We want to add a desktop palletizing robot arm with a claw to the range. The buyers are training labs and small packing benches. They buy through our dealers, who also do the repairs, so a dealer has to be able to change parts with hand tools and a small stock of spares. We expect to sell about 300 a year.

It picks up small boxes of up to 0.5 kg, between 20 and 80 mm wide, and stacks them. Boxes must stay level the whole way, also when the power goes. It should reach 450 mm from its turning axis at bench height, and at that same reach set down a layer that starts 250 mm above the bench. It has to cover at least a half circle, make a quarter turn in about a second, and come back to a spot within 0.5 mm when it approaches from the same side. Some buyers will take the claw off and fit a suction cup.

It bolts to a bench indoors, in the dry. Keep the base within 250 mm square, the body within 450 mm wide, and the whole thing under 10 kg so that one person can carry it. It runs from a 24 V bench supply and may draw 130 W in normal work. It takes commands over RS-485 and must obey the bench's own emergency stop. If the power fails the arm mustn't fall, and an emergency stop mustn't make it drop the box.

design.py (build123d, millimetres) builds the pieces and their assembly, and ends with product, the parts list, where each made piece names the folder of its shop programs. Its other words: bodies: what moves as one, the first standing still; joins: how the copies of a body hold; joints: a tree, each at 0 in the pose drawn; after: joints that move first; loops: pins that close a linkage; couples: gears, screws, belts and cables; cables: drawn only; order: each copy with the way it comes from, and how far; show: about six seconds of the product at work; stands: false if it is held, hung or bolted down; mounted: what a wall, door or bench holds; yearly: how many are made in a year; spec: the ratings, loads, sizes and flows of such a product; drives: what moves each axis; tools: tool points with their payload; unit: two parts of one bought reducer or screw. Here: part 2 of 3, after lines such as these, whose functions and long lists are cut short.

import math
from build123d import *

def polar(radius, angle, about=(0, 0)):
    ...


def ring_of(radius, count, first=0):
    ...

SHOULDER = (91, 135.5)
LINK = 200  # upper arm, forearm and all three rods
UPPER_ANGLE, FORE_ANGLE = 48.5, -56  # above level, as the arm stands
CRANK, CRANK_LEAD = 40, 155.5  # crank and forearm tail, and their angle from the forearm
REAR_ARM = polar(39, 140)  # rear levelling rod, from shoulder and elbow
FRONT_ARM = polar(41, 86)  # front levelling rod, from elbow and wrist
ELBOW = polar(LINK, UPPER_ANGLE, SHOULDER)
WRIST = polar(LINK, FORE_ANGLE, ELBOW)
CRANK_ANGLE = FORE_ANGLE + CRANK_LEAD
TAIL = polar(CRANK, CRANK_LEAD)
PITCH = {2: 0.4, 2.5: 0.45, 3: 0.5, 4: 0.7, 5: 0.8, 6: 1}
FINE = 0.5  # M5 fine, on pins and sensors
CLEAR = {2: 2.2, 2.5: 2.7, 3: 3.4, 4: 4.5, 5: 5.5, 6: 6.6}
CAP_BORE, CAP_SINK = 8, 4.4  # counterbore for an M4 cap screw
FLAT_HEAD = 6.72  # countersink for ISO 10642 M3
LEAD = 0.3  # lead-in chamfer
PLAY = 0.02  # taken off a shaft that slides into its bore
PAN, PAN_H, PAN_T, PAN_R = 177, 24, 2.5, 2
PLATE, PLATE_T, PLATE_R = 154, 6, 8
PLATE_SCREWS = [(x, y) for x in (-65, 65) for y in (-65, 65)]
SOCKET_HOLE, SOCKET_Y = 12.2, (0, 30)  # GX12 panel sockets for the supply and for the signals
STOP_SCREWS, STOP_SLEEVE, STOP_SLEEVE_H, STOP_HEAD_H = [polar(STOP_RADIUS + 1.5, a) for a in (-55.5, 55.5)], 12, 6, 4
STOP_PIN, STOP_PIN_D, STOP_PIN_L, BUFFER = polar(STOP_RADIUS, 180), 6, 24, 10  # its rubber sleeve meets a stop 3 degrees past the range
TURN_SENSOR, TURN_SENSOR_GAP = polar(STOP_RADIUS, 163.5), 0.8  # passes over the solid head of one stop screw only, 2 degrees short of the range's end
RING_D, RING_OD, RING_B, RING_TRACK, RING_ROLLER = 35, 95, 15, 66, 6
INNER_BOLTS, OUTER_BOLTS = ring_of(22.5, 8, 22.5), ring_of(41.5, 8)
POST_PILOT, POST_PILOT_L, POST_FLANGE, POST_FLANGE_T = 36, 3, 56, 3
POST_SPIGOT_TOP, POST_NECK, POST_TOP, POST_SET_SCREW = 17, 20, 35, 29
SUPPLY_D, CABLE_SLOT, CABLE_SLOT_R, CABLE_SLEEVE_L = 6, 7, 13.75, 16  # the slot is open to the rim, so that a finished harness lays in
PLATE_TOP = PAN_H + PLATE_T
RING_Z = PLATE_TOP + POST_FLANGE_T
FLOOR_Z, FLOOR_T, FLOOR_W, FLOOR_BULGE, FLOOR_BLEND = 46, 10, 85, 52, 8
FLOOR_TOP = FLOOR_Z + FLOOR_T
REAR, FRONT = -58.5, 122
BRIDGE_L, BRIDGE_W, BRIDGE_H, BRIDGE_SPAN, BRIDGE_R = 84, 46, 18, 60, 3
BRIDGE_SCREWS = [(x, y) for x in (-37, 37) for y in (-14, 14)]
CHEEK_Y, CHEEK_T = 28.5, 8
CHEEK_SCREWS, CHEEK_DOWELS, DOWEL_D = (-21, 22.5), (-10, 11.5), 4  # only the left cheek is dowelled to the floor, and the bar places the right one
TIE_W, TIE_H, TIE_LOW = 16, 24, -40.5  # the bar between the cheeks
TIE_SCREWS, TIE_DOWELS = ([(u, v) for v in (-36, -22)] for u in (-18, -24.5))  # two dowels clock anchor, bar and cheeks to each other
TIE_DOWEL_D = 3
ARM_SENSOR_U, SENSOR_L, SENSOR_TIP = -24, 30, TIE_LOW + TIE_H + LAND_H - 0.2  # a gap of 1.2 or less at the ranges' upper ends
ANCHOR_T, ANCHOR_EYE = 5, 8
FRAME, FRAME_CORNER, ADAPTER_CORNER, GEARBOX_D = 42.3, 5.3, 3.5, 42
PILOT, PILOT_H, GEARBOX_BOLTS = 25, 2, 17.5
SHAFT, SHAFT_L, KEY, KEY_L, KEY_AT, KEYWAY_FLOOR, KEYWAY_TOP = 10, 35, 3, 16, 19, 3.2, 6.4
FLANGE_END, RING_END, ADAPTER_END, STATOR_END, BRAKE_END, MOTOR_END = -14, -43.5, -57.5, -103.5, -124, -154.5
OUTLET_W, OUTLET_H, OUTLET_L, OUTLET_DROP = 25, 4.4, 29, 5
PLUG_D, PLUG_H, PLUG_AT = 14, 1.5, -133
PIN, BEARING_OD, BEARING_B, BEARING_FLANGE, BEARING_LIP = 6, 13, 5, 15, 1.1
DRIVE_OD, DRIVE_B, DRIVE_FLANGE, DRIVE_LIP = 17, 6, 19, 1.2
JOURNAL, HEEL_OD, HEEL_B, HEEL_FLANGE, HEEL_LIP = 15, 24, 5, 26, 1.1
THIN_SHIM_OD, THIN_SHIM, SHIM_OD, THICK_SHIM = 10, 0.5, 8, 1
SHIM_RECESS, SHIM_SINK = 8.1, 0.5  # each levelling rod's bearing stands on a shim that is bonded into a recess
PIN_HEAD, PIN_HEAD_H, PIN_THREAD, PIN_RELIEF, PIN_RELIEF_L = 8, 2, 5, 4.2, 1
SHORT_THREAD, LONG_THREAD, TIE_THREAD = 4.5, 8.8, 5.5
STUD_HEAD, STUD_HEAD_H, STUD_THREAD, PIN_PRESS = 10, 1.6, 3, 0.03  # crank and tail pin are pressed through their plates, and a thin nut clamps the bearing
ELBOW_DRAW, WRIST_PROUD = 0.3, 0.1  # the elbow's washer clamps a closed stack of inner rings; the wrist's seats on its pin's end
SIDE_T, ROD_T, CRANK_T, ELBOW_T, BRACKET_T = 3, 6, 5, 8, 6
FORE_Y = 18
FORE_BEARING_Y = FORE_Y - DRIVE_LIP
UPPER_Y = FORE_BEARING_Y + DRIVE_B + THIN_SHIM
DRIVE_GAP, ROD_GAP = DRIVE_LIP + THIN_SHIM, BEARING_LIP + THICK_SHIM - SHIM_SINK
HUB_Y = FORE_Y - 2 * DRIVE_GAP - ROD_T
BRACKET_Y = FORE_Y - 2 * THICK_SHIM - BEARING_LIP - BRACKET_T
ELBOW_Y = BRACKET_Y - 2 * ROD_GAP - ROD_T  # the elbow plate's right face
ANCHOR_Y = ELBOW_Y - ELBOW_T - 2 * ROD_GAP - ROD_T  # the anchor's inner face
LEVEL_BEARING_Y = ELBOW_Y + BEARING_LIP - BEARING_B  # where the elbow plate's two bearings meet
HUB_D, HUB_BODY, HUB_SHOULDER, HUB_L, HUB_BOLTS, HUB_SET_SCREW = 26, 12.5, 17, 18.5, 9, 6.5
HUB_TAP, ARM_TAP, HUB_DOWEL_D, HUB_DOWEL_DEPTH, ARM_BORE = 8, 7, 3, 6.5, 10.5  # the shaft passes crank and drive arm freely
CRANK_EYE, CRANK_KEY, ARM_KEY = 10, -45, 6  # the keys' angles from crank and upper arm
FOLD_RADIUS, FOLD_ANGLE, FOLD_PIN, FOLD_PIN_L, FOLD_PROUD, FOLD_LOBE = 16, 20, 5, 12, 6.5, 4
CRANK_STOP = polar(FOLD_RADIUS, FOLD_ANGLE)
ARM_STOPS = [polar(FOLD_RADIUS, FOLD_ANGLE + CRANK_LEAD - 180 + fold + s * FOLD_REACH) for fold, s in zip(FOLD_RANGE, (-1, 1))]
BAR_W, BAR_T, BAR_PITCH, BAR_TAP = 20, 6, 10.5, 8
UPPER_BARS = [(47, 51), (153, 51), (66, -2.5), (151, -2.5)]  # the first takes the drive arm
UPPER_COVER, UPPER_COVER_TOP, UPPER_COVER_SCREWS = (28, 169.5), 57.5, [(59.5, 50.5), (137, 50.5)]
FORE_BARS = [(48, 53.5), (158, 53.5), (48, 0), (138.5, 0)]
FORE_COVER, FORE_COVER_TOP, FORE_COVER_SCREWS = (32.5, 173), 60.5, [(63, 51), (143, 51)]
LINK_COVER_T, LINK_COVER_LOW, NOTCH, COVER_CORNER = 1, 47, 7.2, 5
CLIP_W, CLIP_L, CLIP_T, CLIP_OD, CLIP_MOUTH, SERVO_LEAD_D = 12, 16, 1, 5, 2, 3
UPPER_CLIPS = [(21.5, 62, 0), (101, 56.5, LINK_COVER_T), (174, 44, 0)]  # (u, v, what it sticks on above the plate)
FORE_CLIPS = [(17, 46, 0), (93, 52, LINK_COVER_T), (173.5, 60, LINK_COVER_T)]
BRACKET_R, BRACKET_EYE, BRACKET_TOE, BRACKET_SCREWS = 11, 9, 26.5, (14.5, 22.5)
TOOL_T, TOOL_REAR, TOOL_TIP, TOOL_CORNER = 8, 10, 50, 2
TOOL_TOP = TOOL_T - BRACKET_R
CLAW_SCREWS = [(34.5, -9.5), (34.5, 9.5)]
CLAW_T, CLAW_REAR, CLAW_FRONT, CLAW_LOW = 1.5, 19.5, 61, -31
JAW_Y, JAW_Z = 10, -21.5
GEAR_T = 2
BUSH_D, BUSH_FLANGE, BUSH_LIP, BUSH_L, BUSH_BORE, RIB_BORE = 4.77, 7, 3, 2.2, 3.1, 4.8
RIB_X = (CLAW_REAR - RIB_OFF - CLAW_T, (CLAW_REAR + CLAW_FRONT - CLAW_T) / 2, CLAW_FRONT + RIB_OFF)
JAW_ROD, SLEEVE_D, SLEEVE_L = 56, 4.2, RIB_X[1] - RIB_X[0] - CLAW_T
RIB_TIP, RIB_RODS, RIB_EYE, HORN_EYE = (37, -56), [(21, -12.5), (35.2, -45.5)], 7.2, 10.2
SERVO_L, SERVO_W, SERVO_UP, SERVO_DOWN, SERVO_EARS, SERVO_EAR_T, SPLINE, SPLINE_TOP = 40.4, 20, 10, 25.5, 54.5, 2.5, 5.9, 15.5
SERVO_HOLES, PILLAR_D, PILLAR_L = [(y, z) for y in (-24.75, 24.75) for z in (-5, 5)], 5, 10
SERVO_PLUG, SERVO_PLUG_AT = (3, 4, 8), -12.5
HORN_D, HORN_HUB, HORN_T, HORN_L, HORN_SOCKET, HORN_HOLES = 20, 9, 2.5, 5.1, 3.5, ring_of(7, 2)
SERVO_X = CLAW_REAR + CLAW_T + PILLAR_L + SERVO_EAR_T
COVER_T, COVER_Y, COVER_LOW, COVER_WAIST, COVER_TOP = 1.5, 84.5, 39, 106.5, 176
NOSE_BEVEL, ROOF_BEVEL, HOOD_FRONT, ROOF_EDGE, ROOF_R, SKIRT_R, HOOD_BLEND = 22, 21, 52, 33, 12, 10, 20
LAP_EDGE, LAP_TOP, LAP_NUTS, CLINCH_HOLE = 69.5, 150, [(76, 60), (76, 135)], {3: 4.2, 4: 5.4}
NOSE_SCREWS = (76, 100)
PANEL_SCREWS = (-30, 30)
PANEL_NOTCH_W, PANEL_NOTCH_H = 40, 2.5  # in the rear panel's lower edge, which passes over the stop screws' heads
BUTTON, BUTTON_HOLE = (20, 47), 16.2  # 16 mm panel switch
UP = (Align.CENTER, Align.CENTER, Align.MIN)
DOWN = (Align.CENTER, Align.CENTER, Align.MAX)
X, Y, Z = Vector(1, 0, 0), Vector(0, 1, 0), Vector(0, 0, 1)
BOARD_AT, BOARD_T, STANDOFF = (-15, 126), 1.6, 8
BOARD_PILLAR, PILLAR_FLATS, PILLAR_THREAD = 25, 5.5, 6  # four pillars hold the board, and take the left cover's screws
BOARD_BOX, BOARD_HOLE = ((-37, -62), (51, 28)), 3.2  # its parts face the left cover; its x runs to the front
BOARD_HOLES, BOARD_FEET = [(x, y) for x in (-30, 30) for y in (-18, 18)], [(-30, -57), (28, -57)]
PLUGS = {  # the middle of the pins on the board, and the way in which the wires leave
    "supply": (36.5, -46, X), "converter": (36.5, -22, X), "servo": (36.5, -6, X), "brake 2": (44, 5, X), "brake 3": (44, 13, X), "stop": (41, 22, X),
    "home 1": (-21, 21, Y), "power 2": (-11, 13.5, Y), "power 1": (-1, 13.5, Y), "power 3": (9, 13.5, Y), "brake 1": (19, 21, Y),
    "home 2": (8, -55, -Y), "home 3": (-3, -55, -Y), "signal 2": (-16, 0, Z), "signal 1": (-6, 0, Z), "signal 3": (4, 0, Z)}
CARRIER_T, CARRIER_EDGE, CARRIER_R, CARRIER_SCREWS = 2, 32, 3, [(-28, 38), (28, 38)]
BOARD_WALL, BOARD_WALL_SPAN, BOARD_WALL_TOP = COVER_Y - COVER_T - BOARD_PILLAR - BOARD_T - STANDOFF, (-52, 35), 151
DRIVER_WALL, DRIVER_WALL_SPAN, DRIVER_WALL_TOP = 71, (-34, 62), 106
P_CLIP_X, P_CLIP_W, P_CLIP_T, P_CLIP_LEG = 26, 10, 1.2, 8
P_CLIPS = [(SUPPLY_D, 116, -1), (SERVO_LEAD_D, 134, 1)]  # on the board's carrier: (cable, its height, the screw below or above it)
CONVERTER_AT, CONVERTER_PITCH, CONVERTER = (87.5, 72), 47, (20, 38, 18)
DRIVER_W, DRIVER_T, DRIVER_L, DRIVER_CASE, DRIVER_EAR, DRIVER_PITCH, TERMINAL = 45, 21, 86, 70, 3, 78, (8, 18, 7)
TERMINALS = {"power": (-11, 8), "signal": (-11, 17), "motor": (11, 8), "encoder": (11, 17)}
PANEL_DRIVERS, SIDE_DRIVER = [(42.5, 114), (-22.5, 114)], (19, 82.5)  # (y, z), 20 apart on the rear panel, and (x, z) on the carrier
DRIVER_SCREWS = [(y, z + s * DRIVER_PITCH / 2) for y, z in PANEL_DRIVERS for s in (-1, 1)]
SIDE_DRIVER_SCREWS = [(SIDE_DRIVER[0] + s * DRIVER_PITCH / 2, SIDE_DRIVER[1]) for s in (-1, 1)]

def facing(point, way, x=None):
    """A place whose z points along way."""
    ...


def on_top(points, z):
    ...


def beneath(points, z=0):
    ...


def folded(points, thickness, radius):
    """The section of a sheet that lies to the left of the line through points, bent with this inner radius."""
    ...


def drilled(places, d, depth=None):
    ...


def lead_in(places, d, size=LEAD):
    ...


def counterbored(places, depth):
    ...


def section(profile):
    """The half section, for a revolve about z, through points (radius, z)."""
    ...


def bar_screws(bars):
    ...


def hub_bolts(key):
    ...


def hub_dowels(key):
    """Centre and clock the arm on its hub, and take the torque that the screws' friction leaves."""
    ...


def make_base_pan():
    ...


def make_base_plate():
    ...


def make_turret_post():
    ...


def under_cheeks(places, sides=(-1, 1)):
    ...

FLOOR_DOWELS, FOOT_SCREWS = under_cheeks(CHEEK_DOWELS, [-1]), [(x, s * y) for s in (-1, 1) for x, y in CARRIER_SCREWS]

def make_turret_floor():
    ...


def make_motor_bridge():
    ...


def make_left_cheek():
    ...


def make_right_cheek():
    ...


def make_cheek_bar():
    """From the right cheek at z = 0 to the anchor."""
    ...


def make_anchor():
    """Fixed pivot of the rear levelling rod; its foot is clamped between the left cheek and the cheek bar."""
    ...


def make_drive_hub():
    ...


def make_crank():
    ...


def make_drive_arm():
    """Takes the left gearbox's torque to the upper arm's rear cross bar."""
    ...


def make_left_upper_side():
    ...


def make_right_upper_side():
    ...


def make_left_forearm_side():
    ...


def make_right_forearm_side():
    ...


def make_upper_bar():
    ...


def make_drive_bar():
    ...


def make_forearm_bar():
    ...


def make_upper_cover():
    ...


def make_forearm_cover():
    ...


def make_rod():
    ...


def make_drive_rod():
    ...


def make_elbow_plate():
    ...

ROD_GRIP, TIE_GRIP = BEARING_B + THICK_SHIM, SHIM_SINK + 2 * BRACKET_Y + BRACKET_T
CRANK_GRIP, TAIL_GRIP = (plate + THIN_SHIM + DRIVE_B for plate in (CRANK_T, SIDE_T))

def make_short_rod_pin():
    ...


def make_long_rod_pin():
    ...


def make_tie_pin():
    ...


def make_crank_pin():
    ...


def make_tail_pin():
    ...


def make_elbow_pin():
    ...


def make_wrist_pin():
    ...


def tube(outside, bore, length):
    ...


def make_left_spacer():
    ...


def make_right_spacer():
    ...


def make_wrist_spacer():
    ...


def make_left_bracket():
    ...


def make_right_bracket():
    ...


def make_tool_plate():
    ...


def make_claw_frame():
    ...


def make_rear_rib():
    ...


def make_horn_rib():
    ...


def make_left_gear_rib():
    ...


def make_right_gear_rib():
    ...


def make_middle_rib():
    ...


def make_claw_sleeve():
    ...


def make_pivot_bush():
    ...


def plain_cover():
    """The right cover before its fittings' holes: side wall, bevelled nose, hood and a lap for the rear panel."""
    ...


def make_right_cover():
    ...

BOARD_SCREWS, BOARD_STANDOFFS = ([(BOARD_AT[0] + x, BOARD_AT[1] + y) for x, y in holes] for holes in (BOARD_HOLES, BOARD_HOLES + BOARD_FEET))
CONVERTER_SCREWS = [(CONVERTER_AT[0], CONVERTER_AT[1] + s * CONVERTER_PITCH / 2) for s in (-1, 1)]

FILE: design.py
def make_left_cover():
    with BuildPart() as cover:
        mirror(plain_cover(), Plane.XZ)
        drilled([facing((x, -COVER_Y, z), -Y) for x, z in BOARD_SCREWS + CONVERTER_SCREWS], CLEAR[3], COVER_T)
    return cover.part


LAP_SCREWS = [(s * y, z) for s in (-1, 1) for y, z in LAP_NUTS]
FLOOR_SCREWS = [(y, FLOOR_Z + FLOOR_T / 2) for y in PANEL_SCREWS]


def make_rear_panel():
    """Drawn in (y, z)."""
    half = [(COVER_Y, COVER_LOW), (COVER_Y, COVER_TOP - ROOF_BEVEL), (COVER_Y - ROOF_BEVEL, COVER_TOP)]
    with BuildPart() as panel:
        with BuildSketch() as outline:
            Polygon(*half, *[(-y, z) for y, z in half[::-1]], align=None)
            fillet(outline.vertices(), 2 * COVER_T)
            with Locations((0, COVER_LOW)):
                SlotOverall(PANEL_NOTCH_W, 2 * PANEL_NOTCH_H, mode=Mode.SUBTRACT)
        extrude(amount=COVER_T)
        drilled(beneath(LAP_SCREWS + DRIVER_SCREWS), CLEAR[3])
        drilled(beneath(FLOOR_SCREWS), CLEAR[4])
    return panel.part


def carrier(wall, span, top):
    """An angle that stands on the floor at the right, with its wall's inner face at y = wall."""
    back = wall + CARRIER_T
    with BuildPart() as angle:
        extrude(Plane.YZ.offset(span[0]) * folded([(CARRIER_EDGE, FLOOR_TOP), (back, FLOOR_TOP), (back, top)], CARRIER_T, CARRIER_T), span[1] - span[0], dir=X)
        fillet(angle.edges().filter_by(Axis.Z).group_by(Axis.Y)[0] + angle.edges().filter_by(Axis.Y).group_by(Axis.Z)[-1], CARRIER_R)
        drilled(beneath(CARRIER_SCREWS, FLOOR_TOP), CLEAR[4], CARRIER_T)
    return angle.part


P_CLIP_SCREWS = [(P_CLIP_X, z + way * (d / 2 + P_CLIP_LEG)) for d, z, way in P_CLIPS]


def make_board_carrier():
    with BuildPart() as angle:
        mirror(carrier(BOARD_WALL, BOARD_WALL_SPAN, BOARD_WALL_TOP), Plane.XZ)
        drilled([facing((x, -BOARD_WALL, z), Y) for x, z in BOARD_STANDOFFS], CLINCH_HOLE[3], CARRIER_T)
        drilled([facing((x, -BOARD_WALL, z), Y) for x, z in P_CLIP_SCREWS], CLINCH_HOLE[4], CARRIER_T)
    return angle.part


def make_driver_carrier():
    with BuildPart() as angle:
        add(carrier(DRIVER_WALL, DRIVER_WALL_SPAN, DRIVER_WALL_TOP))
        drilled([facing((x, DRIVER_WALL, z), -Y) for x, z in SIDE_DRIVER_SCREWS], CLEAR[3], CARRIER_T)
    return angle.part


def make_control_board():
    (x0, y0), (x1, y1) = BOARD_BOX
    with BuildPart() as board:
        with Locations((x0, y0, 0)):
            Box(x1 - x0, y1 - y0, BOARD_T, align=Align.MIN)
        drilled(beneath(BOARD_HOLES + BOARD_FEET), BOARD_HOLE)
    return board.part


# ---- Bought: geared motors. The gearbox's face lies on z = 0, the motor below it, its cable outlet toward +x
def motor_frame(top, bottom, corner):
    with BuildPart() as frame:
        with Locations((0, 0, top)):
            Box(FRAME, FRAME, top - bottom, align=DOWN)
        chamfer(frame.edges().filter_by(Axis.Z), corner)
    return frame.part


def room(d, top, bottom):
    drilled(on_top([(0, 0)], top), d, top - bottom)


def cable_outlet(z):
    with Locations((FRAME / 2, 0, z)):
        Box(OUTLET_H, OUTLET_W, OUTLET_L, align=(Align.MIN, Align.CENTER, Align.MIN))


def make_gearbox_flange():
    with BuildPart() as flange:
        pilot = (PILOT - PLAY) / 2
        revolve(section([(12, FLANGE_END), (GEARBOX_D / 2, FLANGE_END), (GEARBOX_D / 2, 0), (pilot, 0), (pilot, PILOT_H - LEAD), (pilot - LEAD, PILOT_H), (SHAFT / 2 + 0.02, PILOT_H), (SHAFT / 2 + 0.02, -9), (12, -9)]), Axis.Z)
        drilled(on_top(ring_of(GEARBOX_BOLTS, 4, 45), 0), 4, 9)
    return flange.part


def make_gearbox_ring():
    with BuildPart() as ring:
        with Locations((0, 0, FLANGE_END)):
            Cylinder(GEARBOX_D / 2, FLANGE_END - RING_END, align=DOWN)
        add(motor_frame(RING_END, ADAPTER_END, ADAPTER_CORNER))
        room(35, FLANGE_END, RING_END)
        room(22, RING_END, ADAPTER_END)
    return ring.part


def make_gearbox_output():
    # Keyed shaft, carrier and the second stage's planets, drawn without teeth
    shaft = (SHAFT - PLAY) / 2
    with BuildPart() as output:
        revolve(section([(0, -18), (16.5, -18), (16.5, FLANGE_END - 0.1), (11.9, FLANGE_END - 0.1), (11.9, -9.1), (shaft, -9.1), (shaft, SHAFT_L - 0.5), (shaft - 0.5, SHAFT_L), (0, SHAFT_L)]), Axis.Z)
        with Locations(*on_top(ring_of(11, 3), -18)):
            Cylinder(6.3, 10, align=DOWN)
        with BuildSketch(Plane.YZ.offset(KEYWAY_FLOOR)):
            with Locations((0, KEY_AT)):
                SlotOverall(KEY_L, KEY, rotation=90)
        extrude(amount=KEY, mode=Mode.SUBTRACT)
        drilled(on_top([(0, 0)], SHAFT_L), 4, 6)  # centre hole
        lead_in(on_top([(0, 0)], SHAFT_L), 4, 1)
    return output.part


def make_rotor():
    """Sun and first stage, coupling, magnet stack, brake disc and code disc on one shaft, in steps of (radius, z)."""
    steps = [(4.5, -18.3), (16.5, -29), (4, -42), (9, -45), (2.48, -56), (11, -66), (2.48, -96), (15, -112), (2.48, -115), (12, -140), (2.48, -141), (0, -148)]
    with BuildPart() as rotor:
        revolve(section([(0, steps[0][1]), *[p for (r, z), (_, end) in zip(steps, steps[1:]) for p in ((r, z), (r, end))], (0, steps[-1][1])]), Axis.Z)
    return rotor.part


def make_stator():
    with BuildPart() as stator:
        add(motor_frame(ADAPTER_END, STATOR_END, FRAME_CORNER))
        room(5, ADAPTER_END, STATOR_END)
        room(22.4, -65.9, -96.1)
    return stator.part


def make_brake():
    with BuildPart() as brake:
        add(motor_frame(STATOR_END, BRAKE_END, FRAME_CORNER))
        room(6, STATOR_END, BRAKE_END)
        room(31, -111.8, -115.2)
    return brake.part


def make_encoder():
    with BuildPart() as cap:
        add(motor_frame(BRAKE_END, MOTOR_END, FRAME_CORNER))
        room(34, BRAKE_END, MOTOR_END + 3)
        cable_outlet(MOTOR_END)
        with Locations(facing((-FRAME / 2, 0, PLUG_AT), -X)):
            Cylinder(PLUG_D / 2, PLUG_H, align=UP)
        fillet(cap.faces().sort_by(Axis.X)[0].edges(), 1)
    return cap.part


def make_turret_stator():
    """Stator, brake and encoder in one black housing."""
    with BuildPart() as stator:
        add(motor_frame(ADAPTER_END, MOTOR_END, FRAME_CORNER - 1))
        room(5, ADAPTER_END, STATOR_END)
        room(22.4, -65.9, -96.1)
        room(6, STATOR_END, BRAKE_END)
        room(31, -111.8, -115.2)  # the brake's disc
        room(34, BRAKE_END, MOTOR_END + 3)
        cable_outlet(MOTOR_END + OUTLET_DROP)
    return stator.part


def make_key():
    with BuildPart() as key:
        with BuildSketch():
            SlotOverall(KEY_L, KEY)
        extrude(amount=KEY)
    return key.part


# ---- Bought: bearings. Balls or rollers are drawn as one ridge on the inner ring
def outer_ring(outside, width, track, ball, flange=None, lip=0):
    r, mid, h = track / 2, width / 2, ball * 0.7
    rim = [(flange / 2, 0), (flange / 2, lip), (outside / 2, lip)] if flange else [(outside / 2 - LEAD, 0), (outside / 2, LEAD)]
    with BuildPart() as ring:
        revolve(section([(r + 0.2, 0), *rim, (outside / 2, width - 0.2), (outside / 2 - 0.2, width), (r + 0.2, width), (r + 0.2, mid + h - 0.17), (r + h + 0.03, mid), (r + 0.2, mid - h + 0.17)]), Axis.Z)
    return ring.part


def inner_ring(bore, width, track, ball):
    r, mid, h = track / 2, width / 2, ball * 0.7
    with BuildPart() as ring:
        revolve(section([(bore / 2, 0), (r - 0.2, 0), (r - 0.2, mid - h), (r, mid - h), (r + h, mid), (r, mid + h), (r - 0.2, mid + h), (r - 0.2, width), (bore / 2, width)]), Axis.Z)
    return ring.part


def make_turret_outer_ring():
    with BuildPart() as ring:
        add(outer_ring(RING_OD, RING_B, RING_TRACK, RING_ROLLER))
        counterbored(beneath(OUTER_BOLTS), RING_B)
    return ring.part


def make_turret_inner_ring():
    with BuildPart() as ring:
        add(inner_ring(RING_D, RING_B, RING_TRACK, RING_ROLLER))
        drilled(beneath(INNER_BOLTS), 4)
    return ring.part


# ---- Bought: screws and nuts. A screw bears on z = 0 and its shank points to -z
def screw(d, length, head, key, socket_top):
    with BuildPart() as piece:
        revolve(section([(0, -length), (0.38 * d, -length), (d / 2, 0.12 * d - length), *head, (0, socket_top)]), Axis.Z)
        with BuildSketch(Plane.XY.offset(socket_top)):
            RegularPolygon(key / 2, 6, major_radius=False)
        extrude(amount=-0.5 * d, mode=Mode.SUBTRACT)
    return piece.part


def cap_screw(d, length):
    r, key = {3: (2.75, 2.5), 4: (3.5, 3), 5: (4.25, 4)}[d]
    return screw(d, length, [(d / 2, 0), (r, 0), (r, 0.9 * d), (r - 0.1 * d, d)], key, d)


def button_screw(d, length):
    r, h, key = {3: (2.85, 1.65, 2), 4: (3.8, 2.2, 2.5)}[d]
    return screw(d, length, [(d / 2, 0), (r, 0), (r, 0.15 * h), (0.85 * r, 0.55 * h), (0.5 * r, h)], key, h)


def flat_screw(length):
    return screw(3, length, [(1.5, 1.5 - FLAT_HEAD / 2), (FLAT_HEAD / 2, 0)], 2, 0)


def set_screw(d, length):
    return screw(d, length, [(d / 2, 0)], d / 2, 0)


def hexagon(flats, bore, height, collar=0):
    with BuildPart() as piece:
        with BuildSketch():
            RegularPolygon(flats / 2, 6, major_radius=False)
        extrude(amount=height)
        if collar:
            Cylinder(0.47 * flats, height + collar, align=UP)
        Hole(bore / 2)
    return piece.part


def make_stop_screw():
    with BuildPart() as bolt:
        with BuildSketch():
            RegularPolygon(5, 6, major_radius=False)
        extrude(amount=STOP_HEAD_H)
        Cylinder(3, STOP_SLEEVE_H + PLATE_T, align=DOWN)
    return bolt.part


def make_board_pillar():
    with BuildPart() as pillar:
        with BuildSketch():
            RegularPolygon(PILLAR_FLATS / 2, 6, major_radius=False, rotation=30)
        extrude(amount=BOARD_PILLAR)
        Cylinder(3 / 2, PILLAR_THREAD, align=DOWN)
        drilled(on_top([(0, 0)], BOARD_PILLAR), 3, PILLAR_THREAD)  # M3
    return pillar.part


def dowel(d, length):
    with BuildPart() as pin:
        Cylinder(d / 2, length, align=UP)
        chamfer(pin.edges().filter_by(GeomType.CIRCLE), 0.1 * d)
    return pin.part


def threaded_rod(d, length):
    with BuildPart() as rod:
        Cylinder(d / 2, length, align=DOWN)
    return rod.part


def clinch_nut(d):
    shank, (body, height) = CLINCH_HOLE[d] / 2, {3: (3.15, 1.5), 4: (3.95, 2)}[d]
    with BuildPart() as nut:
        revolve(section([(d / 2, -0.9), (shank, -0.9), (shank, 0), (body, 0), (body, height), (d / 2, height)]), Axis.Z)
    return nut.part


# ---- Bought: electrics
def make_servo_case():
    """The ears' underside lies on z = 0, the output's axis is z."""
    with BuildPart() as case:
        with Locations((-JAW_Y, 0, -SERVO_DOWN)):
            Box(SERVO_L, SERVO_W, SERVO_DOWN + SERVO_UP, align=UP)
        with Locations((-JAW_Y, 0, 0)):
            Box(SERVO_EARS, SERVO_W, SERVO_EAR_T, align=UP)
        fillet(case.edges().filter_by(Axis.Z), 1)
        with Locations((0, 0, SERVO_UP)):
            Cylinder(6.5, 1.5, align=UP)
        with Locations((-JAW_Y - SERVO_L / 2, 0, SERVO_PLUG_AT)):  # the lead unplugs here
            Box(*SERVO_PLUG, align=(Align.MAX, Align.CENTER, Align.CENTER))
        room(SPLINE + 0.06, SERVO_UP + 1.5, SERVO_UP - 3)
        drilled(on_top([(y - JAW_Y, z) for y, z in SERVO_HOLES], SERVO_EAR_T), CLEAR[3])  # eyelets
    return case.part


def make_servo_output():  # its spline, which drives the horn, is drawn as a plain round
    with BuildPart() as output:
        with Locations((0, 0, SERVO_UP - 3)):
            Cylinder(SPLINE / 2, SPLINE_TOP - SERVO_UP + 3, align=UP)
        room(3, SPLINE_TOP, SERVO_UP)
    return output.part


def make_servo_horn():
    """Its face lies on z = 0."""
    with BuildPart() as horn:
        Cylinder(HORN_D / 2, HORN_T, align=DOWN)
        Cylinder(HORN_HUB / 2, HORN_L, align=DOWN)
        room(SPLINE, HORN_SOCKET - HORN_L, -HORN_L)
        drilled(on_top([(0, 0)], 0), CLEAR[3])
        drilled(on_top(HORN_HOLES, 0), 3, HORN_T)
    return horn.part


DRIVER_HOLES = [(s * DRIVER_PITCH / 2, 0) for s in (-1, 1)]


def make_driver():
    """Its heat sink lies flat on z = 0, its terminals face +x."""
    with BuildPart() as driver:
        Box(DRIVER_L, DRIVER_W, DRIVER_EAR, align=UP)
        Box(DRIVER_CASE, DRIVER_W, DRIVER_T, align=UP)
        with Locations(*[(DRIVER_CASE / 2, y, z) for y, z in TERMINALS.values()]):  # keyed plug-in terminal blocks
            Box(*TERMINAL, align=(Align.MIN, Align.CENTER, Align.CENTER))
        with Locations(*[(x, 0, DRIVER_T) for x in range(-24, 25, 6)]):  # vents
            Box(2, 30, 2, mode=Mode.SUBTRACT)
        drilled(beneath(DRIVER_HOLES), 3, DRIVER_EAR)  # M3
    return driver.part


def make_converter():
    with BuildPart() as converter:
        Box(*CONVERTER, align=UP)
        fillet(converter.edges().filter_by(Axis.Z), 2)
        with BuildSketch():
            SlotCenterToCenter(CONVERTER_PITCH, 9, rotation=90)
        extrude(amount=2)
        drilled(beneath([(0, s * CONVERTER_PITCH / 2) for s in (-1, 1)]), CLEAR[3])
    return converter.part


def make_button_body():
    with BuildPart() as body:
        revolve(section([(0, -26), (7, -26), (7, -15), (8, -15), (8, 0), (9, 0), (9, 1.2), (8.2, 2), (6.05, 2), (6.05, -3), (0, -3)]), Axis.Z)
        with Locations(*on_top([(-4, 0), (0, 0), (4, 0)], -26)):
            Box(0.5, 2.8, 7, align=DOWN)
    return body.part


def make_button():
    with BuildPart() as button:
        with Locations((0, 0, -0.5)):
            Cylinder(6, 2.8, align=UP)
        fillet(button.edges().sort_by(Axis.Z)[-1], 0.25)
    return button.part


def panel_socket(pins):
    """GX12 panel socket; the panel's back lies on z = 0."""
    with BuildPart() as socket:
        revolve(section([(0, -6.5), (6, -6.5), (6, -2), (7.5, -2), (7.5, 0), (6, 0), (6, 9.5), (4.8, 9.5), (4.8, 1), (0, 1)]), Axis.Z)
        with Locations(*on_top(pins, -10)):
            Cylinder(0.45, 17.5, align=UP)
    return socket.part


def p_clip(d):
    """Lies closed on z = 0; the cable runs along y, and the screw stands at +x."""
    centre, screw_at = P_CLIP_T + d / 2, d / 2 + P_CLIP_LEG
    with BuildPart() as clip:
        with BuildSketch(Plane.XZ):
            Rectangle(screw_at + P_CLIP_W / 2, 2 * P_CLIP_T, align=Align.MIN)
            with Locations((0, centre)):
                Circle(centre)
                Circle(d / 2, mode=Mode.SUBTRACT)
        extrude(amount=P_CLIP_W / 2, both=True)
        fillet(clip.edges().filter_by(Axis.Z).group_by(Axis.X)[-1], 0.4 * P_CLIP_W)
        drilled(beneath([(screw_at, 0)]), CLEAR[4])
    return clip.part


def make_clip():
    """Sticks on z = 0; the cable runs along x."""
    with BuildPart() as clip:
        with BuildSketch() as tab:
            Rectangle(CLIP_W, CLIP_L, align=(Align.CENTER, Align.MAX))
            fillet(tab.vertices().group_by(Axis.Y)[0], CLIP_W / 2 - 0.5)
        extrude(amount=CLIP_T)
        with BuildSketch(Plane.YZ):
            Polygon((-CLIP_L / 2, 0), (CLIP_OD / 2, 0), (CLIP_OD / 2, CLIP_OD), (-CLIP_OD / 2, CLIP_OD), (-CLIP_L / 2, CLIP_T), align=None)
            with Locations((0, CLIP_OD / 2)):
                Circle(SERVO_LEAD_D / 2, mode=Mode.SUBTRACT)
        extrude(amount=CLIP_W / 2, both=True)
        fillet(clip.edges().filter_by(Axis.X).group_by(Axis.Z)[-1], 1.8)
        drilled([facing((0, 0, CLIP_OD / 2), X)], SERVO_LEAD_D)
        with Locations((0, 0, CLIP_OD / 2)):  # the cable snaps in from the side
            Box(CLIP_W, CLIP_OD, CLIP_MOUTH, align=(Align.CENTER, Align.MIN, Align.CENTER), mode=Mode.SUBTRACT)
    return clip.part


# ---- Places. A link's frame has x along the link and z toward the left (-y)
def frame(at, angle=0):
    return facing((at[0], 0, at[1]), -Y, Vector(polar(1, angle)[0], 0, polar(1, angle)[1]))


def layer(link, y, at=(0, 0), angle=0):
    """On a link at (u, v) and y, with z toward the left."""
    return link * Location((*at, -y), (0, 0, angle))


def axial(link, at, y, way, angle=0):
    """On a link at (u, v) and y, with z along way * y."""
    return layer(link, y, at, angle) * Rot(180 if way > 0 else 0, 0, 0)


def point(place, *local):
    return [round(v, 3) for v in (place * Pos(*local)).position]


def heading(place, way):
    return [round(v, 4) for v in (place * Pos(way)).position - place.position]


SIDES = (-1, 1)
TURRET, UPPER, CRANKED = frame(SHOULDER), frame(SHOULDER, UPPER_ANGLE), frame(SHOULDER, CRANK_ANGLE)
LEVEL, FORE, HAND = frame(ELBOW), frame(ELBOW, FORE_ANGLE), frame(WRIST)
CLAW = Pos(WRIST[0], 0, WRIST[1])
RODS = [layer(CRANKED, FORE_Y - DRIVE_GAP, (CRANK, 0), UPPER_ANGLE - CRANK_ANGLE),  # drive rod
        layer(TURRET, ELBOW_Y - ELBOW_T - ROD_GAP, REAR_ARM, UPPER_ANGLE),  # rear levelling rod
        layer(LEVEL, BRACKET_Y - ROD_GAP, FRONT_ARM, FORE_ANGLE)]  # front levelling rod
# Each rod end: under its shim, with z toward the rod
DRIVE_ENDS = [axial(CRANKED, (CRANK, 0), HUB_Y, 1), axial(FORE, TAIL, FORE_Y, -1)]
ROD_ENDS = [face * Pos(0, 0, -SHIM_SINK) for face in (axial(TURRET, REAR_ARM, ANCHOR_Y, 1), axial(LEVEL, REAR_ARM, ELBOW_Y - ELBOW_T, -1),
                                                     axial(LEVEL, FRONT_ARM, ELBOW_Y, 1), axial(HAND, FRONT_ARM, BRACKET_Y, -1))]
DRIVE_PIVOTS = [*[end * Pos(0, 0, THIN_SHIM) for end in DRIVE_ENDS], *[axial(FORE, (0, 0), s * FORE_BEARING_Y, s) for s in SIDES]]
PIVOTS = [*[end * Pos(0, 0, THICK_SHIM) for end in ROD_ENDS], *[axial(LEVEL, (0, 0), LEVEL_BEARING_Y + s * BEARING_B, -s) for s in SIDES],
          *[axial(HAND, (0, 0), s * (BRACKET_Y + BRACKET_T + BEARING_LIP), -s) for s in SIDES]]
FOLD_STOPS = [*[axial(UPPER, p, CRANK_T - HUB_Y + FOLD_PROUD, -1) for p in ARM_STOPS], axial(CRANKED, CRANK_STOP, HUB_Y - CRANK_T - FOLD_PROUD, 1)]
HEELS = [axial(UPPER, (0, 0), s * (UPPER_Y - HEEL_LIP), s) for s in SIDES]
KEY_ANGLES = (UPPER_ANGLE + ARM_KEY, CRANK_ANGLE + CRANK_KEY)
HUBS = [axial(TURRET, (0, 0), s * HUB_Y, s, a) for s, a in zip(SIDES, KEY_ANGLES)]
POST = facing((0, 0, PLATE_TOP), Z, -Y)
MOTORS = [axial(TURRET, (0, 0), s * (CHEEK_Y + CHEEK_T), -s, 225) for s in SIDES]
UPRIGHT = facing((0, 0, FLOOR_TOP + BRIDGE_H), -Z, Y)
OUTPUTS = [*[axial(TURRET, (0, 0), s * (CHEEK_Y + CHEEK_T), -s, a) for s, a in zip(SIDES, KEY_ANGLES)], facing(UPRIGHT.position, -Z, -Y)]
SENSORS = [Pos(*TURN_SENSOR, PLATE_TOP + STOP_SLEEVE_H + STOP_HEAD_H + TURN_SENSOR_GAP), *[Pos(SHOULDER[0] + ARM_SENSOR_U, s * (HUB_Y - CRANK_T / 2), SHOULDER[1] + SENSOR_TIP - SENSOR_L) for s in SIDES]]
BOARD = facing((BOARD_AT[0], -BOARD_WALL - STANDOFF, BOARD_AT[1]), -Y, X)
CLAMPS = [facing((P_CLIP_X, -BOARD_WALL, z), Y, Z * way) for _, z, way in P_CLIPS]
POTTED = facing((CONVERTER_AT[0], COVER_T - COVER_Y, CONVERTER_AT[1]), Y, -X)

DRIVERS = [*[facing((REAR, y, z), X, Z) for y, z in PANEL_DRIVERS], facing((SIDE_DRIVER[0], DRIVER_WALL, SIDE_DRIVER[1]), -Y, -X)]  # turret, upper arm, forearm
SOCKETS = [facing((PAN_T - PAN / 2, y, PAN_H / 2), -X, Y) for y in SOCKET_Y]
SWITCH = Pos(*BUTTON, COVER_TOP)
SERVO = CLAW * facing((SERVO_X, JAW_Y, JAW_Z), -X, Y)
HORN = CLAW * facing((RIB_X[0] + CLAW_T, JAW_Y, JAW_Z), -X, Y)
# Flush clinch studs, drawn without their heads
STUDS = [CLAW * facing((CLAW_REAR, -JAW_Y, JAW_Z), -X), *[CLAW * facing((CLAW_FRONT, s * JAW_Y, JAW_Z), X) for s in SIDES]]
CLIPS = [layer(link, -inside - SIDE_T - lift, (u, v)) for link, inside, clips in ((UPPER, UPPER_Y, UPPER_CLIPS), (FORE, FORE_Y, FORE_CLIPS)) for u, v, lift in clips]


def rib(side, x, thickness=CLAW_T):
    return CLAW * facing((x + thickness * (side < 0), side * JAW_Y, JAW_Z), X * side, Y * side)


def jaw_rods(x, way):
    return [CLAW * facing((x, s * (JAW_Y + out), JAW_Z + up), X * way) for s in SIDES for out, up in RIB_RODS]


def each(piece, places):
    return [place * piece for place in places]


if __name__ == "__main__":
    m3x4, m3x6, m3x8, m4x10 = button_screw(3, 4), button_screw(3, 6), button_screw(3, 8), cap_screw(4, 10)
    flange, ring, output, rotor = make_gearbox_flange(), make_gearbox_ring(), make_gearbox_output(), make_rotor()
    cheek_face = CHEEK_Y + CHEEK_T
    assembly = Compound(children=[
        Location() * make_base_pan(),  # Base pan-1
        Pos(0, 0, PAN_H) * make_base_plate(),  # Base plate-1
        *each(cap_screw(5, 8), beneath(PLATE_SCREWS, PAN_H - PAN_T)),  # Plate screw
        *each(tube(STOP_SLEEVE, 6.3, STOP_SLEEVE_H), on_top(STOP_SCREWS, PLATE_TOP)),  # Stop sleeve
        *each(make_stop_screw(), on_top(STOP_SCREWS, PLATE_TOP + STOP_SLEEVE_H)),  # Stop screw
        SOCKETS[0] * panel_socket(ring_of(2.5, 4, 45)),  # Socket-1
        SOCKETS[1] * panel_socket([(0, 0), *ring_of(2.7, 5, 126)]),  # Signal socket-1
        *each(hexagon(14, 12, 2), [socket * Pos(0, 0, PAN_T) for socket in SOCKETS]),  # Socket nut
        POST * make_turret_post(),  # Turret post-1
        POST * Pos(0, -CABLE_SLOT_R, -POST_PILOT_L) * tube(CABLE_SLOT, SUPPLY_D, CABLE_SLEEVE_L),  # Cable sleeve-1
        *each(cap_screw(4, 20), beneath(INNER_BOLTS, PAN_H)),  # Post screw
        Pos(0, 0, RING_Z) * make_turret_inner_ring(),  # Turret inner ring-1
        Pos(0, 0, RING_Z) * make_turret_outer_ring(),  # Turret outer ring-1
        *each(cap_screw(4, 16), beneath(OUTER_BOLTS, RING_Z + CAP_SINK)),  # Ring screw
        Pos(0, 0, FLOOR_Z) * make_turret_floor(),  # Turret floor-1
        Pos(*STOP_PIN, FLOOR_TOP - STOP_PIN_L) * dowel(STOP_PIN_D, STOP_PIN_L),  # Stop pin-1
        Pos(*STOP_PIN, FLOOR_TOP - STOP_PIN_L) * tube(BUFFER, STOP_PIN_D, STOP_PIN_L - FLOOR_T),  # Stop buffer-1
        Pos(0, 0, FLOOR_TOP) * make_motor_bridge(),  # Motor bridge-1
        *each(cap_screw(4, 25), on_top(BRIDGE_SCREWS, FLOOR_TOP + BRIDGE_H)),  # Bridge screw
        UPRIGHT * flange,  # Turret gearbox flange-1
        UPRIGHT * ring,  # Turret gearbox ring-1
        OUTPUTS[2] * output,  # Turret gearbox output-1
        UPRIGHT * make_turret_stator(),  # Turret stator-1
        UPRIGHT * rotor,  # Turret rotor-1
        layer(TURRET, -CHEEK_Y) * make_left_cheek(),  # Left cheek-1
        layer(TURRET, CHEEK_Y) * make_right_cheek(),  # Right cheek-1
        *each(cap_screw(4, 16), beneath(under_cheeks(CHEEK_SCREWS), FLOOR_Z + CAP_SINK)),  # Cheek screw
        *each(dowel(DOWEL_D, 16), on_top(FLOOR_DOWELS, FLOOR_Z)),  # Cheek dowel
        layer(TURRET, CHEEK_Y) * make_cheek_bar(),  # Cheek bar-1
        layer(TURRET, ANCHOR_Y) * make_anchor(),  # Anchor-1
        *each(cap_screw(4, 20), [axial(TURRET, p, CAP_SINK - cheek_face, -1) for p in TIE_SCREWS]),  # Anchor screw
        *each(cap_screw(4, 12), [axial(TURRET, p, cheek_face - CAP_SINK, 1) for p in TIE_SCREWS]),  # Cheek bar screw
        *each(dowel(TIE_DOWEL_D, 20), [axial(TURRET, p, -CHEEK_Y - 4.5, 1) for p in TIE_DOWELS]),  # Anchor dowel
        *each(dowel(TIE_DOWEL_D, 10), [axial(TURRET, p, CHEEK_Y + 5, -1) for p in TIE_DOWELS]),  # Cheek bar dowel
        *each(flange, MOTORS),  # Gearbox flange
        *each(ring, MOTORS),  # Gearbox ring
        *each(output, OUTPUTS[:2]),  # Gearbox output
        *each(make_stator(), MOTORS),  # Stator
        *each(make_brake(), MOTORS),  # Brake
        *each(make_encoder(), MOTORS),  # Encoder
        *each(rotor, MOTORS),  # Rotor
        *each(m4x10, [motor * Pos(*p, CHEEK_T - CAP_SINK) for motor in (*MOTORS, UPRIGHT) for p in ring_of(GEARBOX_BOLTS, 4, 45)]),  # Gearbox screw
        *each(make_key(), [shaft * facing((KEYWAY_FLOOR, 0, KEY_AT), X, Z) for shaft in OUTPUTS]),  # Key
        *each(set_screw(4, 6), [hub * facing((KEYWAY_FLOOR + KEY + 6, 0, HUB_SET_SCREW), X) for hub in HUBS]),  # Set screw
        POST * facing((KEYWAY_FLOOR + KEY + 4, 0, POST_SET_SCREW), X) * set_screw(3, 4),  # Post set screw-1
        *each(dowel(5, SENSOR_L), SENSORS),  # Home sensor
        *each(hexagon(8, 5, 2.5), [Pos(*TURN_SENSOR, FLOOR_TOP), *beneath([point(sensor, 0, 0, 0)[:2] for sensor in SENSORS[1:]], SHOULDER[1] + TIE_LOW)]),  # Sensor nut
        *each(make_drive_hub(), HUBS),  # Drive hub
        layer(UPPER, CRANK_T - HUB_Y) * make_drive_arm(),  # Drive arm-1
        layer(CRANKED, HUB_Y) * make_crank(),  # Crank-1
        *each(cap_screw(3, 12), [hub * place for hub in HUBS for place in beneath(hub_bolts(0), -CRANK_T)]),  # Hub screw
        *each(dowel(HUB_DOWEL_D, 10), [hub * place for hub in HUBS for place in on_top(hub_dowels(0), -CRANK_T)]),  # Hub dowel
        *each(dowel(FOLD_PIN, FOLD_PIN_L), FOLD_STOPS),  # Fold stop
        *each(flat_screw(12), [layer(UPPER, CRANK_T / 2 - HUB_Y, (u, v + BAR_T / 2)) * Rot(-90, 0, 0) for u, v in bar_screws(UPPER_BARS[:1])]),  # Drive arm screw
        *each(outer_ring(HEEL_OD, HEEL_B, 19.5, 2.4, HEEL_FLANGE, HEEL_LIP), HEELS),  # Shoulder outer ring
        *each(inner_ring(JOURNAL, HEEL_B, 19.5, 2.4), HEELS),  # Shoulder inner ring
        layer(UPPER, -UPPER_Y) * make_left_upper_side(),  # Left upper side-1
        layer(UPPER, UPPER_Y + SIDE_T) * make_right_upper_side(),  # Right upper side-1
        layer(UPPER, 0, UPPER_BARS[0]) * make_drive_bar(),  # Drive bar-1
        *each(make_upper_bar(), [layer(UPPER, 0, p) for p in UPPER_BARS[1:]]),  # Upper bar
        layer(FORE, -FORE_Y) * make_left_forearm_side(),  # Left forearm side-1
        layer(FORE, FORE_Y + SIDE_T) * make_right_forearm_side(),  # Right forearm side-1
        *each(make_forearm_bar(), [layer(FORE, 0, p) for p in FORE_BARS]),  # Forearm bar
        *each(cap_screw(3, 10), [axial(link, p, s * (y + SIDE_T), s) for link, y, bars in ((UPPER, UPPER_Y, UPPER_BARS), (FORE, FORE_Y, FORE_BARS)) for s in SIDES for p in bar_screws(bars)]),  # Bar screw
        UPPER * make_upper_cover(),  # Upper cover-1
        FORE * make_forearm_cover(),  # Forearm cover-1
        *each(m3x4, [axial(link, p, s * (y + SIDE_T + LINK_COVER_T), s) for link, y, holes in ((UPPER, UPPER_Y, UPPER_COVER_SCREWS), (FORE, FORE_Y, FORE_COVER_SCREWS)) for s in SIDES for p in holes]),  # Link cover screw
        *each(make_clip(), CLIPS),  # Cable clip
        RODS[0] * make_drive_rod(),  # Drive rod-1
        *each(make_rod(), RODS[1:]),  # Rod
        layer(LEVEL, ELBOW_Y) * make_elbow_plate(),  # Elbow plate-1
        *each(outer_ring(BEARING_OD, BEARING_B, 9.5, 2, BEARING_FLANGE, BEARING_LIP), PIVOTS),  # Pivot outer ring
        *each(inner_ring(PIN, BEARING_B, 9.5, 2), PIVOTS),  # Pivot inner ring
        *each(outer_ring(DRIVE_OD, DRIVE_B, 11.5, 3, DRIVE_FLANGE, DRIVE_LIP), DRIVE_PIVOTS),  # Drive outer ring
        *each(inner_ring(PIN, DRIVE_B, 11.5, 3), DRIVE_PIVOTS),  # Drive inner ring
        *each(tube(THIN_SHIM_OD, PIN, THIN_SHIM), [*DRIVE_ENDS, *[axial(UPPER, (LINK, 0), s * UPPER_Y, -s) for s in SIDES]]),  # Thin shim
        *each(tube(SHIM_OD, PIN, THICK_SHIM), [*ROD_ENDS, *[axial(FORE, (LINK, 0), s * (FORE_Y - k * THICK_SHIM), -s) for s in SIDES for k in (0, 1)]]),  # Thick shim
        DRIVE_ENDS[0] * facing((0, 0, -CRANK_T), -Z) * make_crank_pin(),  # Crank pin-1
        DRIVE_ENDS[1] * facing((0, 0, -SIDE_T), -Z) * make_tail_pin(),  # Tail pin-1
        *each(hexagon(8, PIN_THREAD, 2.5), [pivot * Pos(0, 0, DRIVE_B) for pivot in DRIVE_PIVOTS[:2]]),  # Pin nut
        ROD_ENDS[0] * Pos(0, 0, ROD_GRIP) * make_short_rod_pin(),  # Short rod pin-1
        *each(make_long_rod_pin(), [end * Pos(0, 0, ROD_GRIP) for end in ROD_ENDS[1:3]]),  # Long rod pin
        ROD_ENDS[3] * Pos(0, 0, TIE_GRIP) * make_tie_pin(),  # Tie pin-1
        ROD_ENDS[3] * Pos(0, 0, ROD_GRIP) * make_wrist_spacer(),  # Wrist spacer-1
        axial(LEVEL, (0, 0), UPPER_Y + SIDE_T, 1) * make_elbow_pin(),  # Elbow pin-1
        axial(LEVEL, (0, 0), -FORE_BEARING_Y, 1) * make_left_spacer(),  # Left spacer-1
        axial(LEVEL, (0, 0), FORE_BEARING_Y, -1) * make_right_spacer(),  # Right spacer-1
        axial(HAND, (0, 0), FORE_Y + SIDE_T, 1) * make_wrist_pin(),  # Wrist pin-1
        layer(LEVEL, -UPPER_Y - SIDE_T) * tube(9, 3.2, 0.8),  # Elbow washer-1
        layer(HAND, -FORE_Y - SIDE_T - WRIST_PROUD) * tube(9, 3.2, 0.8),  # Wrist washer-1
        *each(m3x6, [layer(LEVEL, -UPPER_Y - SIDE_T - 0.8), layer(HAND, -FORE_Y - SIDE_T - WRIST_PROUD - 0.8)]),  # Pin screw
        layer(HAND, -BRACKET_Y) * make_left_bracket(),  # Left bracket-1
        layer(HAND, BRACKET_Y + BRACKET_T) * make_right_bracket(),  # Right bracket-1
        CLAW * Pos(0, 0, -BRACKET_R) * make_tool_plate(),  # Tool plate-1
        *each(flat_screw(12), [axial(HAND, (x, TOOL_TOP - TOOL_T / 2), s * (BRACKET_Y + BRACKET_T), s) for s in SIDES for x in BRACKET_SCREWS]),  # Bracket screw
        CLAW * make_claw_frame(),  # Claw frame-1
        *each(m3x8, [CLAW * place for place in on_top(CLAW_SCREWS, TOOL_TOP + CLAW_T)]),  # Claw screw
        SERVO * make_servo_case(),  # Servo case-1
        SERVO * make_servo_output(),  # Servo output-1
        HORN * make_servo_horn(),  # Servo horn-1
        HORN * m3x6,  # Spline screw-1
        *each(m3x4, [HORN * place for place in on_top(HORN_HOLES, CLAW_T)]),  # Horn screw
        *each(tube(PILLAR_D, 3, PILLAR_L), [CLAW * facing((CLAW_REAR + CLAW_T, y, JAW_Z + z), X) for y, z in SERVO_HOLES]),  # Servo pillar
        *each(m3x6, [CLAW * facing((x, y, JAW_Z + z), X * way) for x, way in ((SERVO_X, 1), (CLAW_REAR, -1)) for y, z in SERVO_HOLES]),  # Pillar screw
        *each(dowel(3, 12), [stud * Pos(0, 0, -CLAW_T) for stud in STUDS]),  # Pivot stud
        *each(make_pivot_bush(), STUDS),  # Pivot bush
        *each(tube(7, 3.2, 0.5), [stud * Pos(0, 0, BUSH_LIP + BUSH_L) for stud in STUDS]),  # Pivot washer
        *each(hexagon(5.5, 3, 2.4, 1.6), [stud * Pos(0, 0, BUSH_LIP + BUSH_L + 0.5) for stud in STUDS]),  # Pivot nut
        rib(-1, RIB_X[0]) * make_rear_rib(),  # Rear rib-1
        rib(1, RIB_X[0]) * make_horn_rib(),  # Horn rib-1
        *each(make_middle_rib(), [rib(s, RIB_X[1]) for s in SIDES]),  # Middle rib
        rib(-1, RIB_X[2], GEAR_T) * make_left_gear_rib(),  # Left gear rib-1
        rib(1, RIB_X[2], GEAR_T) * make_right_gear_rib(),  # Right gear rib-1
        *each(make_claw_sleeve(), jaw_rods(RIB_X[0] + CLAW_T, 1) + jaw_rods(RIB_X[1] + CLAW_T, 1)),  # Claw sleeve
        *each(threaded_rod(2.5, JAW_ROD), jaw_rods(RIB_X[1] + (GEAR_T - JAW_ROD) / 2, -1)),  # Jaw rod
        *each(hexagon(5, 2.5, 2), jaw_rods(RIB_X[0], -1) + jaw_rods(RIB_X[2] + GEAR_T, 1)),  # Jaw nut
        Location() * make_left_cover(),  # Left cover-1
        Location() * make_right_cover(),  # Right cover-1
        *each(m3x8, [facing((FRONT, s * (CHEEK_Y + CHEEK_T / 2), z), X) for s in SIDES for z in NOSE_SCREWS]),  # Nose screw
        *each(clinch_nut(3), [facing((REAR + COVER_T, y, z), X) for y, z in LAP_SCREWS]),  # Clinch nut
        facing((REAR - COVER_T, 0, 0), X, Y) * make_rear_panel(),  # Rear panel-1
        *each(m3x6, [facing((REAR - COVER_T, y, z), -X) for y, z in LAP_SCREWS + DRIVER_SCREWS]),  # Panel screw
        *each(button_screw(4, 10), [facing((REAR - COVER_T, y, z), -X) for y, z in FLOOR_SCREWS]),  # Floor screw
        *each(make_driver(), DRIVERS),  # Driver
        Location() * make_driver_carrier(),  # Driver carrier-1
        *each(m3x6, [facing((x, DRIVER_WALL + CARRIER_T, z), Y) for x, z in SIDE_DRIVER_SCREWS]),  # Driver screw
        Location() * make_board_carrier(),  # Board carrier-1
        *each(button_screw(4, 8), on_top(FOOT_SCREWS, FLOOR_TOP + CARRIER_T)),  # Carrier screw
        *each(tube(CLINCH_HOLE[3], 3, STANDOFF), [BOARD * place for place in on_top(BOARD_HOLES + BOARD_FEET, -STANDOFF)]),  # Standoff
        BOARD * make_control_board(),  # Control board-1
        *each(make_board_pillar(), [BOARD * place for place in on_top(BOARD_HOLES, BOARD_T)]),  # Board pillar
        *each(m3x6, [BOARD * place for place in on_top(BOARD_HOLES, BOARD_T + BOARD_PILLAR + COVER_T) + on_top(BOARD_FEET, BOARD_T)]),  # Standoff screw
        CLAMPS[0] * p_clip(SUPPLY_D),  # Supply clamp-1
        CLAMPS[1] * p_clip(SERVO_LEAD_D),  # Servo lead clamp-1
        *each(clinch_nut(4), [facing((x, -BOARD_WALL - CARRIER_T, z), -Y) for x, z in P_CLIP_SCREWS]),  # Clamp nut
        *each(button_screw(4, 8), [facing((x, 2 * P_CLIP_T - BOARD_WALL, z), Y) for x, z in P_CLIP_SCREWS]),  # Clamp screw
        POTTED * make_converter(),  # Converter-1
        *each(m3x8, [facing((x, -COVER_Y, z), -Y) for x, z in CONVERTER_SCREWS]),  # Converter screw
        *each(hexagon(5.5, 3, 2.4), [facing((x, COVER_T + 2 - COVER_Y, z), Y) for x, z in CONVERTER_SCREWS]),  # Converter nut
        SWITCH * make_button_body(),  # Stop switch-1
        SWITCH * make_button(),  # Stop button-1
        SWITCH * Pos(0, 0, -COVER_T - 3) * hexagon(18, 16, 3),  # Switch nut-1
    ])

# ---- Product
def copies(name, first, last=None):
    """Name-first to Name-last, or the first so many."""
    return [f"{name}-{k}" for k in (range(first, last + 1) if last else range(1, first + 1))]


def some(name, *numbers):
    return [f"{name}-{k}" for k in numbers]


def made(material, finish, *names, **more):
    return {name: {"folder": name.lower().replace(" ", "_"), "material": material, "finish": finish, **more} for name in names}


def bought(unit, finish, *names, **more):
    return {name: {"bought": unit, "finish": finish, **more} for name in names}


def thread(male, d, start, end, pitch=None):
    return {"male": male, "d": d, "pitch": pitch or PITCH[d], "from": list(start), "to": list(end)}


def tapped_in(points, d, top, bottom, pitch=None):
    return [thread(False, d, (*p, top), (*p, bottom), pitch) for p in points]


def pin_thread(grip, length):
    return [thread(True, PIN_THREAD, (0, 0, -grip), (0, 0, -grip - length), FINE)]


def put(names, way=None, travel=40):
    step = {"put": [names] if isinstance(names, str) else names}
    return {**step, "from": [round(v, 4) for v in way], "travel": travel} if way else step


def group(name, *steps):
    return {"group": name, "steps": list(steps)}


def rings(name, k):
    return [f"{name} outer ring-{k}", f"{name} inner ring-{k}"]


def pressed(name, piece, kind, *numbers):
    """A piece with its flanged bearings."""
    places = {"Pivot": PIVOTS, "Drive": DRIVE_PIVOTS}[kind]
    return group(name, put(piece), *[put(rings(kind, k), heading(places[k - 1], -Z), 10) for k in numbers])


def geared_motor(k):
    return [f"{part}-{k}" for part in ("Gearbox flange", "Gearbox ring", "Gearbox output", "Stator", "Brake", "Encoder", "Rotor")]


def hinge(name, on, moves, at, axis, limits=None):
    return {"name": name, "type": "hinge", "on": on, "moves": moves, "at": list(at), "axis": list(axis), **({"range": list(limits)} if limits else {})}


def station(body, at, way):
    return [body, [round(v, 2) for v in Vector(at)], [round(v, 3) for v in Vector(way).normalized()]]


def run(d, body, *corners):
    """Straight from corner to corner, with bends of 3.2 diameters."""
    corners = [Vector(c) for c in corners]
    ways = [(b - a).normalized() for a, b in zip(corners, corners[1:])]
    stations = [station(body, corners[0], ways[0])]
    for corner, a, b in zip(corners[1:], ways, ways[1:]):
        reach = 3.2 * d * math.tan(math.radians(a.get_angle(b)) / 2)
        stations += [station(body, corner - a * reach, a), station(body, corner + b * reach, b)]
    return [*stations, station(body, corners[-1], ways[-1])]


def cable(d, through):
    return {"d": d, "finish": "black rubber", "through": through}


def lead(d, *corners):
    return cable(d, run(d, "turret", *corners))


def plug(name, reach):
    """From the pins of a plug on the control board straight out. Mated, a VH plug takes the first 19 of this reach, an XH 12 and a PH 8."""
    x, y, way = PLUGS[name]
    return [point(BOARD, *(Vector(x, y, BOARD_T + 4) + way * out)) for out in (0, reach)]


def terminal(driver, name, reach):
    """From a driver's terminal block straight out."""
    return [point(DRIVERS[driver - 1], DRIVER_CASE / 2 + TERMINAL[0] + out, *TERMINALS[name]) for out in (0, reach)]


def signal(k, *corners):
    """From an upright plug over the board's top edge."""
    start, corner = plug(f"signal {k}", 12.5)
    return lead(2.5, start, corner, (*corner[:2], 165.5), *corners, *terminal(k, "signal", 9.2)[::-1])


def outlet(motor, across, z):
    """Along a motor's side from z into its cable outlet."""
    return [point(motor, (FRAME + OUTLET_H) / 2, across, at) for at in (z, MOTOR_END + OUTLET_L + OUTLET_DROP * (motor is UPRIGHT))]


def clipped(body, k):
    return [station(body, point(CLIPS[k - 1], s * CLIP_W / 2, 0, CLIP_OD / 2), heading(CLIPS[k - 1], X)) for s in (-1, 1)]


def over(body, link, u, v, y, angle):
    return station(body, point(link, u, v, -y), heading(link, Vector(polar(1, angle))))


ALU, SHEET_ALU, STAINLESS, C45, BRASS = "aluminium 6061-T6", "aluminium 5052-H32", "stainless steel 303", "steel C45", "brass C360"
ANODISED, BLACK, WHITE, BRIGHT, DARK = "black anodised", "#1c1c1e paint", "white paint", "stainless steel", "blackened steel"
GEARED = "closed-loop stepper NEMA 17, 24 V 2 A, with indexed encoder, spring brake and 20:1 planetary gearbox, 9.4 N m at its output"
HOUSED = "closed-loop stepper NEMA 17, 24 V 2 A, with indexed encoder and spring brake in one housing, and 20:1 planetary gearbox, 9.4 N m at its output"
CROSSED = "bolted crossed roller bearing 35 x 95 x 15, static 22.3 kN"
SERVO_UNIT, SWITCH_UNIT = "standard digital servo 7.4 V 4 A, 4.4 N m, steel gears, with plug-in lead and round horn", "panel push button 16 mm, latching, flush, 3 A"
FLANGE_THREADS = tapped_in(ring_of(GEARBOX_BOLTS, 4, 45), 4, 0, -9)
TURRET_MOTOR = ["Turret gearbox flange-1", "Turret gearbox ring-1", "Turret gearbox output-1", "Turret stator-1", "Turret rotor-1"]
PITCH_AXIS, UPPER_BACK, FORE_BACK = (0, -1, 0), heading(UPPER, Y), heading(FORE, Y)
JAW_PIVOTS = [point(CLAW, RIB_X[1], s * JAW_Y, JAW_Z) for s in SIDES]
SLOT_X, LOOP_Z, BEND = -CABLE_SLOT_R, FLOOR_TOP + 6.5, 3.25 * SUPPLY_D
SUPPLY_Y, SUPPLY_Z = point(CLAMPS[0], 0, 0, P_CLIP_T + SUPPLY_D / 2)[1:]
SERVO_LEAD = point(CLAMPS[1], 0, 0, P_CLIP_T + SERVO_LEAD_D / 2)[1:]

product = {
    "name": "Three-axis desktop palletizing arm with claw",
    "yearly": 300,
    "pieces": {
        **made("mild steel S235", BLACK, "Base pan"),
        **made(ALU, ANODISED, "Base plate", "Turret floor", "Motor bridge", "Left cheek", "Right cheek", "Cheek bar", "Left upper side", "Right upper side", "Left forearm side",
               "Right forearm side", "Upper bar", "Drive bar", "Forearm bar", "Drive rod", "Rod", "Left bracket", "Tool plate"),
        **made(ALU, ANODISED, "Anchor", threads=tapped_in([REAR_ARM], PIN_THREAD, SHIM_SINK, ANCHOR_T, FINE)),
        **made(ALU, ANODISED, "Elbow plate", threads=tapped_in([FRONT_ARM], PIN_THREAD, SHIM_SINK, ELBOW_T, FINE) + tapped_in([REAR_ARM], PIN_THREAD, 0, ELBOW_T - SHIM_SINK, FINE)),
        **made(ALU, ANODISED, "Right bracket", threads=tapped_in([FRONT_ARM], PIN_THREAD, 0, BRACKET_T - SHIM_SINK, FINE)),
        **made(C45, DARK, "Turret post", "Drive hub"),
        **made("mild steel S235", DARK, "Drive arm", "Crank"),
        **made(C45, "zinc steel", "Crank pin", threads=pin_thread(CRANK_GRIP, STUD_THREAD)),
        **made(C45, "zinc steel", "Tail pin", threads=pin_thread(TAIL_GRIP, STUD_THREAD)),
        **made(STAINLESS, BRIGHT, "Elbow pin", "Wrist pin", "Left spacer", "Right spacer", "Wrist spacer"),
        **made(STAINLESS, BRIGHT, "Short rod pin", threads=pin_thread(ROD_GRIP, SHORT_THREAD)),
        **made(STAINLESS, BRIGHT, "Long rod pin", threads=pin_thread(ROD_GRIP, LONG_THREAD)),
        **made(STAINLESS, BRIGHT, "Tie pin", threads=pin_thread(TIE_GRIP, TIE_THREAD)),
        **made(SHEET_ALU, WHITE, "Left cover", "Right cover", "Rear panel", "Upper cover"),
        **made("PA12", WHITE, "Forearm cover"),
        **made(SHEET_ALU, ANODISED, "Board carrier", "Driver carrier"),
        **made(SHEET_ALU, "aluminium", "Claw frame"),
        **made("aluminium 7075-T6", "aluminium", "Rear rib", "Horn rib", "Middle rib"),
        **made("spring steel", BRIGHT, "Left gear rib", "Right gear rib"),
        **made(BRASS, "brass", "Claw sleeve", "Pivot bush"),
        **made("FR4", "black plastic", "Control board"),
        **bought(GEARED, BRIGHT, "Gearbox flange", grams=100, threads=FLANGE_THREADS),
        **bought(GEARED, BLACK, "Gearbox ring", grams=190),
        **bought(GEARED, BRIGHT, "Gearbox output", grams=90),
        **bought(GEARED, BLACK, "Stator", grams=310),
        **bought(GEARED, "#3c3c3e paint", "Brake", grams=150),
